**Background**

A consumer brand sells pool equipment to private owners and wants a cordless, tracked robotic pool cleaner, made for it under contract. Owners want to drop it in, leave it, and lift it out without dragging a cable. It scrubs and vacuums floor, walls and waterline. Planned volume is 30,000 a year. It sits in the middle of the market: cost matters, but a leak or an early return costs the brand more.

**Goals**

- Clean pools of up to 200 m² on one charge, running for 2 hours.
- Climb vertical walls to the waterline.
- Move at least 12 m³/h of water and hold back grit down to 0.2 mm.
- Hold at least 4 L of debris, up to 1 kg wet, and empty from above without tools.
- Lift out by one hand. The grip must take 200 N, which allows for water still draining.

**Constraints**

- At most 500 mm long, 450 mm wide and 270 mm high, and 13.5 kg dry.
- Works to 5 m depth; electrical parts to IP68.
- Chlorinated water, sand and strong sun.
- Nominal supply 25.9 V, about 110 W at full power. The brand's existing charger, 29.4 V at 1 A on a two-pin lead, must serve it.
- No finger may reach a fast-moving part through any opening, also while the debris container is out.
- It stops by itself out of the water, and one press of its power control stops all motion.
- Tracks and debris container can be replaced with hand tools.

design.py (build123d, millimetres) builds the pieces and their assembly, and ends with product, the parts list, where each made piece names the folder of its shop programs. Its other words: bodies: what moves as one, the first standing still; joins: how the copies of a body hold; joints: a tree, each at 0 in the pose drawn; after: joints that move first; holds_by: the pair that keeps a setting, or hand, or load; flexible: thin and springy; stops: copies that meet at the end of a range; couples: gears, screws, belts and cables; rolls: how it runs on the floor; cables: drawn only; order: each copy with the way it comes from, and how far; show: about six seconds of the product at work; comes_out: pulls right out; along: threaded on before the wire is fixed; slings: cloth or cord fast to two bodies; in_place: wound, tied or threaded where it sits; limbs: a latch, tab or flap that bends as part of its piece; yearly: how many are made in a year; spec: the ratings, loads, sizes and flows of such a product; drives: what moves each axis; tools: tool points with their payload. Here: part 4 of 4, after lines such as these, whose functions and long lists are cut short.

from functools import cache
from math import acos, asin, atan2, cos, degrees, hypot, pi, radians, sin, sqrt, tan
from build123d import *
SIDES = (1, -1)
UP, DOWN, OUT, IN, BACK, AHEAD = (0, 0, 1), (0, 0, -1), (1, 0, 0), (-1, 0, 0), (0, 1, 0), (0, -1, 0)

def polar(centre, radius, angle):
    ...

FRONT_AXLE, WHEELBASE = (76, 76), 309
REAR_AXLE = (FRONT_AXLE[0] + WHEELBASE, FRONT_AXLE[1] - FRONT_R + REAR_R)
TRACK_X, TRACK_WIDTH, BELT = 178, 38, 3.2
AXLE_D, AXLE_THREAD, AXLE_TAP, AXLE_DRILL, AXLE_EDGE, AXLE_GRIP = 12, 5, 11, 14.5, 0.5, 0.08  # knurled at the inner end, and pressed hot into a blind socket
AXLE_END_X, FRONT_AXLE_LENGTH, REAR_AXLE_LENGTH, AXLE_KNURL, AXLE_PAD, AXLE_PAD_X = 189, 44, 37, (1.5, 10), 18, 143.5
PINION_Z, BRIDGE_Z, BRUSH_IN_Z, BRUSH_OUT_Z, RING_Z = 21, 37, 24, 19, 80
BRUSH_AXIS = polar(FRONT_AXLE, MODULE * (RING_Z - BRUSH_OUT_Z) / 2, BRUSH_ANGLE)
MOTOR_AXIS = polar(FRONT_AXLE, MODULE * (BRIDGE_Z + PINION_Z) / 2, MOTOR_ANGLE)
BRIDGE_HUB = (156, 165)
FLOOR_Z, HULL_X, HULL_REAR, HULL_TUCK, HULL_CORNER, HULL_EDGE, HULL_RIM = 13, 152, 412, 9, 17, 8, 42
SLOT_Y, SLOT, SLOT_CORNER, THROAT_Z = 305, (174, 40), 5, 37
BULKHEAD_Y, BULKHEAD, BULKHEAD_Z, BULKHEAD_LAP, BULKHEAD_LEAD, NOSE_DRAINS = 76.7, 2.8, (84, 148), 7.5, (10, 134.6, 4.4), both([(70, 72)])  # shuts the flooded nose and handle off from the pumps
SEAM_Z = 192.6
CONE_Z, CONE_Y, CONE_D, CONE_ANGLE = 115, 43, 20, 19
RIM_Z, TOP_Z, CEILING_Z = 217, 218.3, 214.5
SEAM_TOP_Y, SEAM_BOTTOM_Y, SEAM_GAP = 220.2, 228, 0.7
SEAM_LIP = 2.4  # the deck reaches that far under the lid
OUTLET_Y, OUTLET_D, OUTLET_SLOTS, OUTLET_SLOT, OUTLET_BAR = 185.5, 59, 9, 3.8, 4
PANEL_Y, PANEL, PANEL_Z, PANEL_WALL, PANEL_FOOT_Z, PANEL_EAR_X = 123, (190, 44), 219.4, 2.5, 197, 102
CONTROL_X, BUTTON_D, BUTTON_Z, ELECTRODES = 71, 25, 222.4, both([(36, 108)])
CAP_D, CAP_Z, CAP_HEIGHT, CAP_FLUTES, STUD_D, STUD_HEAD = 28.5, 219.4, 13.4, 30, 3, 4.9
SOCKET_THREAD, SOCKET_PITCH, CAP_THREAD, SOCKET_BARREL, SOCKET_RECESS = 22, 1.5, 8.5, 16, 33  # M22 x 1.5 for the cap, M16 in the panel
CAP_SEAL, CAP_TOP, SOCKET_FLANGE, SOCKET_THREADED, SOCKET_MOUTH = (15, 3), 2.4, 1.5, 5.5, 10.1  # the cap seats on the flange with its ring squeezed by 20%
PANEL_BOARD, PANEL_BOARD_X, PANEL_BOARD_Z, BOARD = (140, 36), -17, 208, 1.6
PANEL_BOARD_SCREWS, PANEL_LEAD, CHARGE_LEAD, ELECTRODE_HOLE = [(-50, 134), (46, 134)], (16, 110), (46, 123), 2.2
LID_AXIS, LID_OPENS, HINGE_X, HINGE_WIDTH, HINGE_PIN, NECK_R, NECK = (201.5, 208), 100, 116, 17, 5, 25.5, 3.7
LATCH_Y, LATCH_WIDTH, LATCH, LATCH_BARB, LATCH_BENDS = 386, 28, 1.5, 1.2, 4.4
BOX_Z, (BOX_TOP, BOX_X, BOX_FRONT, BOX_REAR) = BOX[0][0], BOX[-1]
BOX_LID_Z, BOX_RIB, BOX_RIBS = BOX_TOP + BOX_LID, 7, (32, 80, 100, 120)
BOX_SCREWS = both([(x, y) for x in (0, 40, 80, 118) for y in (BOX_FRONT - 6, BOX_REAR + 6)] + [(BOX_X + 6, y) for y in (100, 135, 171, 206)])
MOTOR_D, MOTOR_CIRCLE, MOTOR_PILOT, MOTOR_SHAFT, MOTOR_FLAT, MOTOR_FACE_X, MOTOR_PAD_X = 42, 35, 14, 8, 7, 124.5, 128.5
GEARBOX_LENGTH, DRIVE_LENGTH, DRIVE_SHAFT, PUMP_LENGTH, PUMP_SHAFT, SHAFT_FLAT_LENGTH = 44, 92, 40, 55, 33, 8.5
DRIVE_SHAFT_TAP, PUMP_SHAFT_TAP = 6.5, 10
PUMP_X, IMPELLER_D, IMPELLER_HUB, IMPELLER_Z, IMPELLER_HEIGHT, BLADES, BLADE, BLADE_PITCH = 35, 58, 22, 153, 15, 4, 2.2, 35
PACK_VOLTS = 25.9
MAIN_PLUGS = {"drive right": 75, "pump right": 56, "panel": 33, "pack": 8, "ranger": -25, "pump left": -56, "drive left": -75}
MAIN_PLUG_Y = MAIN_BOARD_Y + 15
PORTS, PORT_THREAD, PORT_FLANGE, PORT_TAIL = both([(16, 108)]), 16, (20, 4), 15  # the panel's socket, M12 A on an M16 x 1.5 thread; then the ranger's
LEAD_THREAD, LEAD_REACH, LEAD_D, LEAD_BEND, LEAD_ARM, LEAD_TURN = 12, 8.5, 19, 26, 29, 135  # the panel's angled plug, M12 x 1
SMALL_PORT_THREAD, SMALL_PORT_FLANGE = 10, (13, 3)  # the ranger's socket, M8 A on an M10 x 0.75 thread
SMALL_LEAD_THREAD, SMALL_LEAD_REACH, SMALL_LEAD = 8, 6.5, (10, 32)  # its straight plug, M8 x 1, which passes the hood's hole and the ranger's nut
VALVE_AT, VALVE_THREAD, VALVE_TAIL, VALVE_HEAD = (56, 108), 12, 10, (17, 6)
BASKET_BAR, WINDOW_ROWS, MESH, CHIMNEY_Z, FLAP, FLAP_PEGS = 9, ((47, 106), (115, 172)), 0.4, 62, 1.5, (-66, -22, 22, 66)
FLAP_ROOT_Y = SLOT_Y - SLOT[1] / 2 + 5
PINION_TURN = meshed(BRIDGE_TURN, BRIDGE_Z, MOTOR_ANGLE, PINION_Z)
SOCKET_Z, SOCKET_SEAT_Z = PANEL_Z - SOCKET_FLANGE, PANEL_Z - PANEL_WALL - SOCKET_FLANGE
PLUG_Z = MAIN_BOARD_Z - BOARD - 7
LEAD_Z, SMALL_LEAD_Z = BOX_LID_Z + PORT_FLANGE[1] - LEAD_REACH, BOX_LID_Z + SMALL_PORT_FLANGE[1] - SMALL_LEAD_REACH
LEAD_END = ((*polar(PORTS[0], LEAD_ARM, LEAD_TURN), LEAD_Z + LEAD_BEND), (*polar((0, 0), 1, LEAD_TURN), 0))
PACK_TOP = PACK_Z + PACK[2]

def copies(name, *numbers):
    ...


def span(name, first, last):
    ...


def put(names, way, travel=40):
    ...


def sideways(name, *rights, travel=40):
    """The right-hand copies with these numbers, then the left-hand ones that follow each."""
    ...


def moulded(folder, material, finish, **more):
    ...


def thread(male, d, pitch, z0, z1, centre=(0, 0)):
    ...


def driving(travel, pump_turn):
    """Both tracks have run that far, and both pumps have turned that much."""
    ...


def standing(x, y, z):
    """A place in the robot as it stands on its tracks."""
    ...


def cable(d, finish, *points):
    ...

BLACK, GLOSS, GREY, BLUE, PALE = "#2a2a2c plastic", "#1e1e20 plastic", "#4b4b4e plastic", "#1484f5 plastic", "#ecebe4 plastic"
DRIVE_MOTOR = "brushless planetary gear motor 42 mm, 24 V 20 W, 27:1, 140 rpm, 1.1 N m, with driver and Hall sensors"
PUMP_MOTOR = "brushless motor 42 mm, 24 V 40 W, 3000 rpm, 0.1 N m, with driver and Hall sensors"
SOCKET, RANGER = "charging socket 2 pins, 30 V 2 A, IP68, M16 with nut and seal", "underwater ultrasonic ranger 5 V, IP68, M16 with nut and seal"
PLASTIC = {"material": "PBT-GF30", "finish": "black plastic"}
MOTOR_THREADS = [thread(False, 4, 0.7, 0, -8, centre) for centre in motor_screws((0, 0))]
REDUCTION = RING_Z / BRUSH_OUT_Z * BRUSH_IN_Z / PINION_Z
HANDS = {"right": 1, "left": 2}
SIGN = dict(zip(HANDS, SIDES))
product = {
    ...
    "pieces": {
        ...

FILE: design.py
        "Water electrode": {"bought": "contact pin 2 x 12, domed head, stainless 316, tinned", "material": "stainless steel 316", "finish": "stainless steel", "grams": 0.4},
        "Charging socket": {"bought": SOCKET, "material": "PA6", "finish": "black plastic", "grams": 9, "threads": [thread(True, SOCKET_BARREL, 1, 0, -11), thread(True, SOCKET_THREAD, SOCKET_PITCH, SOCKET_FLANGE + SOCKET_THREADED, SOCKET_FLANGE)]},
        "Socket nut": {"bought": "panel nut M16 x 1, nylon", "material": "PA6", "finish": "black plastic", "grams": 0.6, "threads": [thread(False, SOCKET_BARREL, 1, 0, -4)]},
        "Charging cap": moulded("charging_cap", "PP", BLUE, threads=[thread(False, SOCKET_THREAD, SOCKET_PITCH, 0, CAP_THREAD)]),
        "Cap seal": {"bought": "ORING 15x3", "material": "rubber EPDM", "finish": "black rubber"},
        "Tether": moulded("tether", "TPE", BLUE, flexible=True),
        "Side plug": moulded("side_plug", "silicone", BLUE),
        "Ranger": {"bought": RANGER, "material": "PA6", "finish": "black plastic", "grams": 12, "threads": [thread(True, SOCKET_BARREL, 1, 0, -17)]},
        "Ranger nut": {"bought": "panel nut M16 x 1, nylon", "material": "PA6", "finish": "black plastic", "grams": 0.6, "threads": [thread(False, SOCKET_BARREL, 1, 0, -4)]},
        "Track": moulded("track", "TPU", "#1b1b1c rubber"),
        "Track guide": moulded("track_guide", "acetal (POM)", BLACK),
        "Front wheel": moulded("front_wheel", "acetal (POM)", BLUE),
        "Rear wheel": moulded("rear_wheel", "acetal (POM)", BLUE),
        **{name: {"folder": folder, "material": "stainless steel 316", "finish": "stainless steel", "threads": [thread(False, AXLE_THREAD, 0.8, length, length - AXLE_TAP)]}
           for name, folder, length in (("Front axle", "front_axle", FRONT_AXLE_LENGTH), ("Axle", "axle", REAR_AXLE_LENGTH))},
        "Wheel bush": moulded("wheel_bush", "acetal (POM)", PALE),
        "Brush bush": moulded("brush_bush", "HDPE", PALE),
        "Pinion": moulded("pinion", "acetal (POM)", PALE),
        "Cross pin": {"bought": "ISO2338 3x20", "finish": "stainless steel"},
        "Bridge gear": moulded("bridge_gear", "acetal (POM)", PALE),
        "Brush gear": moulded("brush_gear", "acetal (POM)", PALE),
        "Brush shaft": {"folder": "brush_shaft", "material": "stainless steel 316", "finish": "stainless steel"},
        "Brush mat": moulded("brush_mat", "rubber EPDM", "#1478ff rubber"),
        "Brush core": moulded("brush_core", "ABS", GLOSS),
        "Centre support": moulded("centre_support", "acetal (POM)", BLACK),
        "Right cover": moulded("right_cover", "ASA", GREY),
        "Left cover": moulded("left_cover", "ASA", GREY),
        "Hub cap": moulded("hub_cap", "ASA", "#2aa0f5 plastic"),
        "Skirt": moulded("skirt", "rubber EPDM", "#2a2a2c rubber"),
        "Drain flap": moulded("drain_flap", "silicone", "#2e2e30 rubber"),
        "Ballast": {"folder": "ballast", "material": "stainless steel 316", "finish": "stainless steel"},
        "Motor box": moulded("motor_box", "PBT-GF30", BLACK),
        "Box gasket": moulded("box_gasket", "silicone", "#c8452c rubber"),
        "Box cover": moulded("box_cover", "PBT-GF30", BLACK),
        "Drive motor": {"bought": DRIVE_MOTOR, "material": "steel", "finish": "steel", "grams": 620, "threads": MOTOR_THREADS},
        "Drive motor shaft": {"bought": DRIVE_MOTOR, "material": "stainless steel 316", "finish": "stainless steel", "grams": 22, "threads": [thread(False, 4, 0.7, DRIVE_SHAFT, DRIVE_SHAFT - DRIVE_SHAFT_TAP)]},
        "Pump motor": {"bought": PUMP_MOTOR, "material": "steel", "finish": "black paint", "grams": 400, "threads": MOTOR_THREADS},
        "Pump motor shaft": {"bought": PUMP_MOTOR, "material": "stainless steel 316", "finish": "stainless steel", "grams": 20, "threads": [thread(False, 4, 0.7, PUMP_SHAFT, PUMP_SHAFT - PUMP_SHAFT_TAP)]},
        "Shaft seal": {"bought": "rotary shaft seal 8 x 16 x 5, FKM, stainless spring", "material": "rubber FKM", "finish": "brown rubber", "grams": 2},
        "Shaft bearing outer ring": {"bought": "BEARING 688", "finish": "steel"},
        "Shaft bearing inner ring": {"bought": "BEARING 688", "finish": "steel"},
        "Impeller": moulded("impeller", "PP-GF30", BLACK),
        "Pump shroud": moulded("pump_shroud", "ABS", BLACK),
        "Outlet funnel": moulded("outlet_funnel", "ABS", GLOSS),
        "Outlet gasket": {"folder": "outlet_gasket", "material": "foam", "finish": "dark grey"},  # closed-cell EPDM, self-adhesive
        "Battery pack": {"bought": "lithium-ion pack 7S3P, 21 cells 18650, 25.9 V 10.2 Ah, potted in a case with two lugs, with protection board, fuse, thermistor and two leak contacts", "material": "cells in a plastic case", "finish": "#2b62b8 plastic", "grams": 1720},
        "Desiccant": {"bought": "silica gel sachet 10 g, self-adhesive", "material": "silica gel in a paper bag", "finish": "white", "grams": 11},
        "Main board": {"folder": "main_board", "material": "FR4", "finish": "green"},
        "Panel socket": {"bought": "circular connector M12 A, 8 pins, panel, front mount, 30 V, 2 A, plastic, IP68, with its seal", **PLASTIC, "grams": 8,
                         "threads": [thread(True, PORT_THREAD, 1.5, 0, -PORT_TAIL), thread(False, LEAD_THREAD, 1, PORT_FLANGE[1], PORT_FLANGE[1] - LEAD_REACH - 0.5)]},
        "Ranger socket": {"bought": "circular connector M8 A, 4 pins, panel, front mount, 30 V, 3 A, plastic, IP68, with its seal", **PLASTIC, "grams": 3,
                          "threads": [thread(True, SMALL_PORT_THREAD, 0.75, 0, -PORT_TAIL), thread(False, SMALL_LEAD_THREAD, 1, SMALL_PORT_FLANGE[1], SMALL_PORT_FLANGE[1] - SMALL_LEAD_REACH - 0.5)]},
        "Box socket nut": {"bought": "panel nut M16 x 1.5, nylon", "material": "PA6", "finish": "black plastic", "grams": 0.5, "threads": [thread(False, PORT_THREAD, 1.5, 0, -3)]},
        "Ranger socket nut": {"bought": "panel nut M10 x 0.75, nylon", "material": "PA6", "finish": "black plastic", "grams": 0.2, "threads": [thread(False, SMALL_PORT_THREAD, 0.75, 0, -2.5)]},
        "Relief valve": {"bought": "battery box relief valve M12 x 1.5, opens outward at 0.15 bar, IP68, with its seal", **PLASTIC, "grams": 3, "threads": [thread(True, VALVE_THREAD, 1.5, 0, -VALVE_TAIL)]},
        "Valve nut": {"bought": "panel nut M12 x 1.5, nylon", "material": "PA6", "finish": "black plastic", "grams": 0.6, "threads": [thread(False, VALVE_THREAD, 1.5, 0, -4)]},
        "Panel plug": {"bought": "circular cable plug M12 A, 8 pins, angled, 30 V, 2 A, IP68, moulded on its lead", **PLASTIC, "grams": 16, "threads": [thread(True, LEAD_THREAD, 1, 0, LEAD_REACH)]},
        "Ranger plug": {"bought": "circular cable plug M8 A, 4 pins, straight, 30 V, 3 A, IP68, moulded on its lead", **PLASTIC, "grams": 5, "threads": [thread(True, SMALL_LEAD_THREAD, 1, 0, SMALL_LEAD_REACH)]},
        "Nose float": moulded("nose_float", "foam", "dark grey"),
        "Float": moulded("float", "foam", "dark grey"),

        "Basket": moulded("basket", "PP", GREY),
        "Filter mesh": {"bought": "nylon filter mesh sleeve, 180 micron", "material": "nylon mesh fabric", "finish": "white", "grams": 9, "flexible": True},
        "Inlet flap": moulded("inlet_flap", "silicone", "#2e2e30 rubber"),
        "Basket cover": moulded("basket_cover", "PP", GREY),
        "Basket handle": moulded("basket_handle", "ABS", GREY),
        # All screws are of A4 stainless steel; the M4 and M5 screws come with a locking patch.
        "Board screw": {"bought": "TAPPING 2.9x8", "finish": "stainless steel"},
        "Trim screw": {"bought": "TAPPING 2.9x9.5", "finish": "stainless steel"},
        "Side screw": {"bought": "TAPPING 3.5x9.5", "finish": "stainless steel"},
        "Box screw": {"bought": "TAPPING 3.5x13", "finish": "stainless steel"},
        "Case screw": {"bought": "TAPPING 3.5x13", "finish": "stainless steel"},
        "Frame screw": {"bought": "TAPPING 4.2x16", "finish": "stainless steel"},
        "Floor screw": {"bought": "TAPPING 4.2x16", "finish": "stainless steel"},
        "Hub screw": {"bought": "ISO7045 M4x10", "finish": "stainless steel"},
        "Pinion screw": {"bought": "ISO7045 M4x8", "finish": "stainless steel"},
        "Sealing screw": {"bought": "pan head sealing screw M4 x 10, A4, with a captive O-ring", "material": "stainless steel 316", "finish": "stainless steel", "grams": 2, "threads": [thread(True, 4, 0.7, 0, -10)]},
        "Axle screw": {"bought": "ISO7045 M5x12", "finish": "stainless steel"},
    },
    "bodies": {
        "frame": ["Hull-1"],
        **{f"front wheel {hand}": [f"Front wheel-{n}", *copies("Wheel bush", n, n + 4)] for hand, n in HANDS.items()},
        **{f"rear wheel {hand}": [f"Rear wheel-{n}", *copies("Wheel bush", n + 2, n + 6)] for hand, n in HANDS.items()},
        **{f"brush {hand}": [f"Brush gear-{n}", f"Brush shaft-{n}", f"Brush mat-{n}", *copies("Brush core", n, n + 2)] for hand, n in HANDS.items()},
        **{f"bridge gear {hand}": [f"Bridge gear-{n}"] for hand, n in HANDS.items()},
        **{f"pinion {hand}": [f"Drive motor shaft-{n}", f"Shaft bearing inner ring-{n}", f"Cross pin-{n}", f"Pinion-{n}", f"Pinion screw-{n}"] for hand, n in HANDS.items()},
        **{f"impeller {hand}": [f"Pump motor shaft-{n}", f"Impeller-{n}", f"Hub screw-{n}"] for hand, n in HANDS.items()},
        "lid": ["Lid-1", "Lid float-1", *span("Hinge arm", 1, 2), *span("Trim screw", 3, 6)],
        "cap": ["Charging cap-1", "Cap seal-1"],
        "basket": ["Basket-1", "Filter mesh-1", "Inlet flap-1", "Basket cover-1", "Basket handle-1", *span("Case screw", 20, 21)],
    },
    "joins": [
        *([f"Wheel bush-{n + k}", f"{name}-{n}", "snap"] for n in (1, 2) for k, name in ((0, "Front wheel"), (4, "Front wheel"), (2, "Rear wheel"), (6, "Rear wheel"))),
        *([name, "Hull-1", "press"] for name in span("Front axle", 1, 2) + span("Axle", 1, 2)),
        *([name, "Motor box-1", "press"] for name in span("Shaft seal", 1, 4) + span("Shaft bearing outer ring", 1, 2)),
        *([f"Cross pin-{n}", f"Drive motor shaft-{n}", "press"] for n in (1, 2)),
        *([name, "Box cover-1", "press"] for name in span("Shaft seal", 5, 8) + span("Float", 1, 2)),
        *([f"Brush core-{n + k}", f"Brush mat-{n}", "press"] for n in (1, 2) for k in (0, 2)),
        *([f"Hub cap-{n + k}", f"{hand.capitalize()} cover-1", "snap"] for hand, n in HANDS.items() for k in (0, 2)),
        *([name, "Upper shell-1", "press"] for name in span("Side plug", 1, 2)),
        *([name, "Hull-1", "snap"] for name in ["Skirt-1", *span("Drain flap", 1, 2), *span("Brush bush", 1, 2)]),
        *([name, "Brush hood-1", "glue"] for name in span("Nose float", 1, 2)),
        *([name, "Panel-1", "glue"] for name in span("Water electrode", 1, 2)),
        *([name, "Panel board-1", "solder"] for name in span("Water electrode", 1, 2)),
        ["Potting-1", "Panel-1", "glue"],  # poured in, and bonds as it cures
        ["Light guide-1", "Panel-1", "glue"], ["Desiccant-1", "Motor box-1", "glue"], ["Outlet gasket-1", "Deck-1", "glue"], ["Tether-1", "Charging cap-1", "snap"],
        ["Lid float-1", "Lid-1", "press"], ["Power button-1", "Panel-1", "press"], ["Cap seal-1", "Charging cap-1", "press"],
        ["Basket-1", "Filter mesh-1", "overmould"], ["Inlet flap-1", "Basket-1", "snap"], ["Basket cover-1", "Basket-1", "snap"],
    ],
    "joints": [
        *({"name": f"{name} {hand}", "type": "hinge", "on": "frame", "moves": f"{name} {hand}", "at": standing(side * x, *centre), "axis": [1, 0, 0]} for hand, side in SIGN.items() for name, x, centre in (
            ("front wheel", TRACK_X, FRONT_AXLE), ("rear wheel", TRACK_X, REAR_AXLE), ("brush", HULL_X, BRUSH_AXIS), ("bridge gear", BRIDGE_HUB[0], FRONT_AXLE), ("pinion", HULL_X, MOTOR_AXIS))),
        *({"name": f"impeller {hand}", "type": "hinge", "on": "frame", "moves": f"impeller {hand}", "at": standing(side * PUMP_X, OUTLET_Y, BOX_TOP), "axis": [0, 0, 1]} for hand, side in SIGN.items()),
        {"name": "lid", "type": "hinge", "on": "frame", "moves": "lid", "at": standing(0, *LID_AXIS), "axis": [1, 0, 0], "range": [0, LID_OPENS], "after": {"latch": LATCH_BENDS}},
        {"name": "basket", "type": "slide", "on": "frame", "moves": "basket", "at": standing(0, SLOT_Y, THROAT_Z), "axis": [0, 0, 1], "range": [0, 170], "comes_out": True, "holds_by": "hand", "after": {"latch": LATCH_BENDS, "lid": LID_OPENS}},
        {"name": "cap", "type": "screw", "on": "frame", "moves": "cap", "at": standing(CONTROL_X, PANEL_Y, CAP_Z), "axis": [0, 0, 1], "pitch": SOCKET_PITCH, "range": [0, 360 * (SOCKET_MOUTH - SOCKET_FLANGE) / SOCKET_PITCH], "comes_out": True,
         "holds_by": ["Cap seal-1", "Charging socket-1"]},
    ],
    "limbs": [
        {"name": "latch", "of": "Lid-1", "box": [[-LATCH_WIDTH / 2 - 0.5, LATCH_Y - 3, SEAM_Z - 12], [LATCH_WIDTH / 2 + 0.5, LATCH_Y + 1, CEILING_Z - 1]], "at": [0, LATCH_Y - LATCH / 2, CEILING_Z - 1], "axis": [-1, 0, 0], "range": [0, LATCH_BENDS]},
        {"name": "inlet flap", "of": "Inlet flap-1", "box": [[-SLOT[0], FLAP_ROOT_Y + 5, CHIMNEY_Z - 1], [SLOT[0], SLOT_Y + SLOT[1], CHIMNEY_Z + 3]], "at": [0, FLAP_ROOT_Y + 5, CHIMNEY_Z + FLAP], "axis": [1, 0, 0], "range": [0, 70]},
    ],
    "slings": [["Tether-1", "frame", "cap"]],
    "stops": [{"joint": "lid", "at": 0, "between": ["Lid-1", "Upper shell-1"]}, {"joint": "lid", "at": LID_OPENS, "between": ["Hinge arm-1", "Deck-1"]}, {"joint": "basket", "at": 0, "between": ["Basket-1", "Hull-1"]}],
    "couples": [couple for hand, n in HANDS.items() for couple in (
        {"follows": f"brush {hand}", "drive": f"front wheel {hand}", "ratio": RING_Z / BRUSH_OUT_Z, "between": [f"Brush gear-{n}", f"Front wheel-{n}"]},
        {"follows": f"bridge gear {hand}", "drive": f"brush {hand}", "ratio": -BRUSH_IN_Z / BRIDGE_Z, "between": [f"Bridge gear-{n}", f"Brush gear-{n}"]},
        {"follows": f"pinion {hand}", "drive": f"bridge gear {hand}", "ratio": -BRIDGE_Z / PINION_Z, "between": [f"Pinion-{n}", f"Bridge gear-{n}"]},
        {"follows": f"rear wheel {hand}", "drive": f"front wheel {hand}", "between": [f"Rear wheel-{n}", f"Front wheel-{n}"], "belt": f"Track-{n}"})],
    # 140 rpm and 1.1 N m at the pinion give 29 rpm, 13 m/min and 3.3 N m at the wheel, through wet, gritty gears and bushes of 63%; the drivers limit the peak.
    # The pumps move about 15 m3/h at 6 kPa. Jet and suction press the tracks to a wall with about 20 N, and under water the robot weighs about 7 N.
    "drives": [drive for hand, n in HANDS.items() for drive in (
        {"joint": f"front wheel {hand}", "by": [f"Drive motor-{n}", f"Drive motor shaft-{n}"], "rated": round(1.1 * REDUCTION * 0.63, 1), "peak": 5, "speed": round(140 * 6 / REDUCTION), "brake": False},
        {"joint": f"impeller {hand}", "by": [f"Pump motor-{n}", f"Pump motor shaft-{n}"], "rated": 0.1, "peak": 0.2, "speed": 3000 * 6, "brake": False})],
    "rolls": {"along": [0, -1, 0], "wheels": []},  # it runs on its tracks; no wheel touches the floor
    "tools": [{"on": "Basket-1", "at": standing(0, SLOT_Y, CHIMNEY_Z), "payload_kg": 1}],
    # Rails: the pack gives 25.9 V through its own protection and the main board's 7.5 A fuse, and the controller keeps the draw to 4.3 A; a step-down gives 5 V 0.5 A, a regulator 3.3 V 0.4 A.
    # Switched off, two transistors part both the motor rail and the step-down from the pack. The power button or the charger turns the step-down on, and the controller holds it on until the run ends or the pack is low.
    # Each motor carries its driver and Hall sensors; a five-core lead brings switched 25.9 V (drives 0.85 A, pumps 1.6 A), ground, speed and direction, and returns the pulses. There are no brakes.
    # Water between the two contacts under the pack makes its protection board part the cells from motors and charger, until the box is serviced.
    # The power button, lamps, water electrodes and charging socket (29.4 V 1 A) reach the main board by the panel lead. Any press of the button, wet or dry, clears a latch that cuts all four motors
    # without the controller; a long press switches off. The controller also stops them when the electrodes read over 20 kohm: 2 to 7 in the pool, 45 or more under a film of water.
    # On floors the pumps run at 85%, which spares the charge; even at a constant 4.3 A it lasts over two hours. The leads of pack and drives lie in loops, so that the box's cover stands beside it to be plugged in; no two kinds of plug are alike.
    # The panel lead lies in a loop, so that the top lifts far enough to unplug it. The buzzer is heard through the wall of the sealed box.
    # The ranger takes 5 V and its serial line by a four-core lead; the inertial sensor, buzzer and Bluetooth module sit on the main board.
    "cables": [
        cable(5, "red rubber", ((85, 146, PACK_TOP), (-1, 0, 0.6)), ((55, 148, PACK_TOP + 5), IN), ((-10, 152, PACK_TOP + 4), IN), ((-26, 136, PACK_TOP + 3), AHEAD), ((-10, 120, PACK_TOP + 3), OUT), ((6, 136, 84), (0.1, 1, 0.6)),
              ((MAIN_PLUGS["pack"], MAIN_PLUG_Y, PLUG_Z), UP)),
        *(cable(4, "black rubber", ((MAIN_PLUGS[f"drive {hand}"], MAIN_PLUG_Y, PLUG_Z), DOWN), ((side * 84, 174, 101), (side * 0.1, 1, -0.1)), ((side * 101, 202, 96), (side, 0, -0.2)), ((side * 117, 176, 90), AHEAD),
                ((side * 96, 147, 85), (-side, 0, 0)), ((side * 40, 147, 85), (-side, 0, 0)), ((side * 16, 130, 84), AHEAD),
                ((side * (MOTOR_FACE_X - DRIVE_LENGTH), MOTOR_AXIS[0] - 4, MOTOR_AXIS[1] - 6), (side, 0, 0))) for hand, side in SIGN.items()),
        *(cable(4, "black rubber", ((MAIN_PLUGS[f"pump {hand}"], MAIN_PLUG_Y, PLUG_Z), DOWN), ((side * 74, 170, 89), (0, 1, -0.4)), ((side * (PUMP_X + MOTOR_D / 2), OUTLET_Y, BOX_TOP - PUMP_LENGTH + 6), (-side, 0, 0))) for hand, side in SIGN.items()),
        *(cable(d, finish, ((MAIN_PLUGS[name], MAIN_PLUG_Y, PLUG_Z), DOWN), ((side * 21, 132, 95), (-side * 0.25, -1, 0)), ((*port, BOX_LID_Z - PORT_TAIL), UP))
          for d, finish, name, side, port in zip((5, 4), ("grey rubber", "black rubber"), ("panel", "ranger"), SIDES, PORTS)),
        cable(5, "grey rubber", LEAD_END, ((-31, 119, 167), (-0.1, -1, 0.3)), ((-3, 88, 173), OUT), ((28, 113, 173), BACK), ((2, 139, 176), IN), ((-24, 112, 180), AHEAD), ((-2, 82, 181), OUT),
              ((PANEL_LEAD[0], PANEL_LEAD[1] - 14, 182), BACK), ((*PANEL_LEAD, PANEL_FOOT_Z), UP), ((*PANEL_LEAD, PANEL_BOARD_Z), UP)),
        cable(4, "black rubber", ((*PORTS[1], SMALL_LEAD_Z + SMALL_LEAD[1]), UP), ((-5, 103, 177), (1, -0.45, 0)), ((6, 98, 165), (0.1, -0.15, -1)), ((BULKHEAD_LEAD[0], 86, 147), (0, -1, -0.8)),
              ((BULKHEAD_LEAD[0], BULKHEAD_Y, BULKHEAD_LEAD[1] + 4), (0, -1, -1)), ((6, 72, CONE_Z + 12), (-0.4, 0, -1)), ((0, CONE_Y + 18, CONE_Z), AHEAD)),
        *(cable(1, f"{colour} rubber", ((CONTROL_X - 2, PANEL_Y + way * 1.5, SOCKET_Z - 11), DOWN), ((CONTROL_X - 12, PANEL_Y + way * 1.5, PANEL_BOARD_Z - 5), (-1, 0, 0)), ((CHARGE_LEAD[0], CHARGE_LEAD[1] + way * 2, PANEL_BOARD_Z), UP))
          for colour, way in (("red", 1), ("black", -1))),
    ],
    "order": [
        {"put": ["Hull-1"]},
        put(["Skirt-1", *span("Drain flap", 1, 2)], DOWN), put(span("Ballast", 1, 2), UP, 100), put(span("Floor screw", 5, 8), UP),
        *sideways("Front axle", 1), *sideways("Axle", 1),
        {"group": "brushes", "steps": [{"put": ["Centre support-1"]}, *(step for hand, n in HANDS.items() for step in (
            {"group": f"brush {hand}", "steps": [{"put": [f"Brush mat-{n}"]}, put(f"Brush core-{n}", (-SIGN[hand], 0, 0), 80), put(f"Brush core-{n + 2}", (SIGN[hand], 0, 0), 80)]},
            put(f"@brush {hand}", (SIGN[hand], 0, 0))))]},
        put("@brushes", DOWN, 110), put(span("Case screw", 7, 8), UP),
        *sideways("Brush shaft", 1, travel=180), *sideways("Brush bush", 1),
        {"group": "sealed box", "steps": [
            {"put": ["Motor box-1"]}, *(put([f"Shaft bearing outer ring-{n}", f"Shaft bearing inner ring-{n}"], (SIGN[hand], 0, 0)) for hand, n in HANDS.items()),
            put("Desiccant-1", UP, 120),
            *({"put": [f"Drive motor-{n}", f"Drive motor shaft-{n}"], "path": [[-SIGN[hand] * (DRIVE_SHAFT + 2), 0, 0], [0, 0, 80]]} for hand, n in HANDS.items()),
            *sideways("Sealing screw", 1, 3, 5, 7), *sideways("Shaft seal", 1), *sideways("Shaft seal", 3), *(put(f"Cross pin-{n}", (0, *polar((0, 0), 1, PINION_TURN))) for n in HANDS.values()),
            put("Battery pack-1", UP, 120), put(span("Case screw", 1, 2), UP, 110), put("Box gasket-1", UP),
            {"group": "box top", "steps": [
                {"put": ["Box cover-1"]}, put(["Panel socket-1", "Ranger socket-1", "Relief valve-1"], UP), put(["Box socket nut-1", "Ranger socket nut-1", "Valve nut-1"], DOWN),
                put("Main board-1", DOWN), put(span("Board screw", 1, 4), DOWN),
                *(put([f"Pump motor-{n}", f"Pump motor shaft-{n}"], DOWN, 50) for n in HANDS.values()), put(span("Sealing screw", 9, 16), UP),
                put(span("Shaft seal", 5, 6), UP), put(span("Shaft seal", 7, 8), UP)]},
            put("@box top", UP, 70), put(span("Box screw", 1, len(BOX_SCREWS)), UP),
            put(span("Impeller", 1, 2), UP), put(span("Hub screw", 1, 2), UP), put("Pump shroud-1", UP), put("Outlet funnel-1", UP), put(span("Case screw", 3, 6), UP), put(span("Float", 1, 2), UP, 80)]},
        put("@sealed box", UP, 140), put(span("Floor screw", 1, 4), DOWN),
        {"group": "hood", "steps": [{"put": ["Brush hood-1"]}, put("Ranger-1", AHEAD, 60), put("Ranger nut-1", BACK, 30), put(span("Nose float", 1, 2), BACK, 120)]},
        put("@hood", UP, 120), *sideways("Case screw", 16, 18), put("Ranger plug-1", UP),
        *sideways("Bridge gear", 1), *sideways("Brush gear", 1), *sideways("Pinion", 1), *sideways("Pinion screw", 1),
        *(step for name, first in (("Front wheel", 0), ("Rear wheel", 2)) for hand, n in HANDS.items() for step in (
            {"group": f"{name.lower()} {hand}", "steps": [{"put": [f"{name}-{n}"]}, put(f"Wheel bush-{first + n}", (-SIGN[hand], 0, 0)), put(f"Wheel bush-{first + n + 4}", (SIGN[hand], 0, 0))]},
            put(f"@{name.lower()} {hand}", (SIGN[hand], 0, 0)))),
        *sideways("Track guide", 1), *sideways("Frame screw", 1, 3, 5), *sideways("Track", 1), put("Right cover-1", OUT), put("Left cover-1", IN), *sideways("Axle screw", 1, 3), *sideways("Hub cap", 1, 3),
        {"group": "basket", "steps": [
            {"put": ["Filter mesh-1"]}, put("Basket-1", DOWN, 160), put("Inlet flap-1", UP, 150),  # the basket is moulded over its mesh, not slid on
            {"group": "basket top", "steps": [{"put": ["Basket cover-1"]}, put("Basket handle-1", UP), put(span("Case screw", 20, 21), DOWN)]}, put("@basket top", UP, 50)]},
        put("@basket", UP, 170),
        {"group": "top", "steps": [
            {"put": ["Upper shell-1"]}, put("Handle underside-1", DOWN, 70), put(span("Trim screw", 7, 8), DOWN),
            {"group": "lid", "steps": [{"put": ["Lid-1"]}, put(["Lid float-1", *span("Hinge arm", 1, 2)], DOWN), put(span("Trim screw", 3, 6), DOWN)]},
            put("@lid", UP),
            {"group": "deck", "steps": [
                {"put": ["Deck-1"]}, put("Outlet gasket-1", DOWN),
                {"group": "panel", "steps": [
                    {"put": ["Panel-1"]}, put(["Charging socket-1", "Power button-1", *span("Water electrode", 1, 2)], UP), put(["Socket nut-1", "Light guide-1"], DOWN), put("Panel board-1", DOWN), put(span("Board screw", 5, 6), DOWN),
                    {"put": ["Potting-1"], "in_place": "poured"}]},
                put("@panel", DOWN), put(span("Trim screw", 1, 2), DOWN),
                {"group": "cap", "steps": [{"put": ["Charging cap-1"]}, put("Cap seal-1", DOWN)]}, put("@cap", UP),
                {"put": ["Tether-1"], "in_place": "threaded"}]},  # its foot is laid in the deck's notch and its eye pushed over the stud
            {"put": ["@deck"], "path": [[0, -SEAM_LIP - 0.2, 0], [0, 2 * (SEAM_TOP_Y - SEAM_BOTTOM_Y), 2 * (RIM_Z - SEAM_Z)]]}, put(span("Case screw", 9, 12), DOWN)]},
        put("Panel plug-1", UP), put("@top", UP, 160), put(span("Case screw", 13, 15) + span("Floor screw", 9, 10), DOWN, 150), *sideways("Side screw", 1), *sideways("Side plug", 1),
    ],
    "show": [
        {"move": {**driving(500, 3600), "inlet flap": 60}, "seconds": 2.3, "steady": True},
        {"move": driving(200, 5760), "seconds": 1.4, "steady": True},
        {"move": {"inlet flap": 0, "latch": LATCH_BENDS}, "seconds": 0.3},
        {"move": {"lid": LID_OPENS}, "seconds": 1},
        {"move": {"basket": 150}, "seconds": 1},
    ],
    "spec": {
        "grams": 12000,
        "size": [400, 438, None], "volts": PACK_VOLTS, "watts": 110, "ip": 68, "run_hours": 2,
        "flows": [{"of": "water", "bar": 0.08, "in": standing(0, SLOT_Y, FLOOR_Z + 4), "out": standing(0, OUTLET_Y, CEILING_Z - 4), "open": {"inlet flap": 60}, "bore": 10}],
        "loads": [{"on": "Upper shell-1", "newtons": 200, "way": [0, -0.5, 0.87], "at": standing(0, 25, 191)}],
    },
}
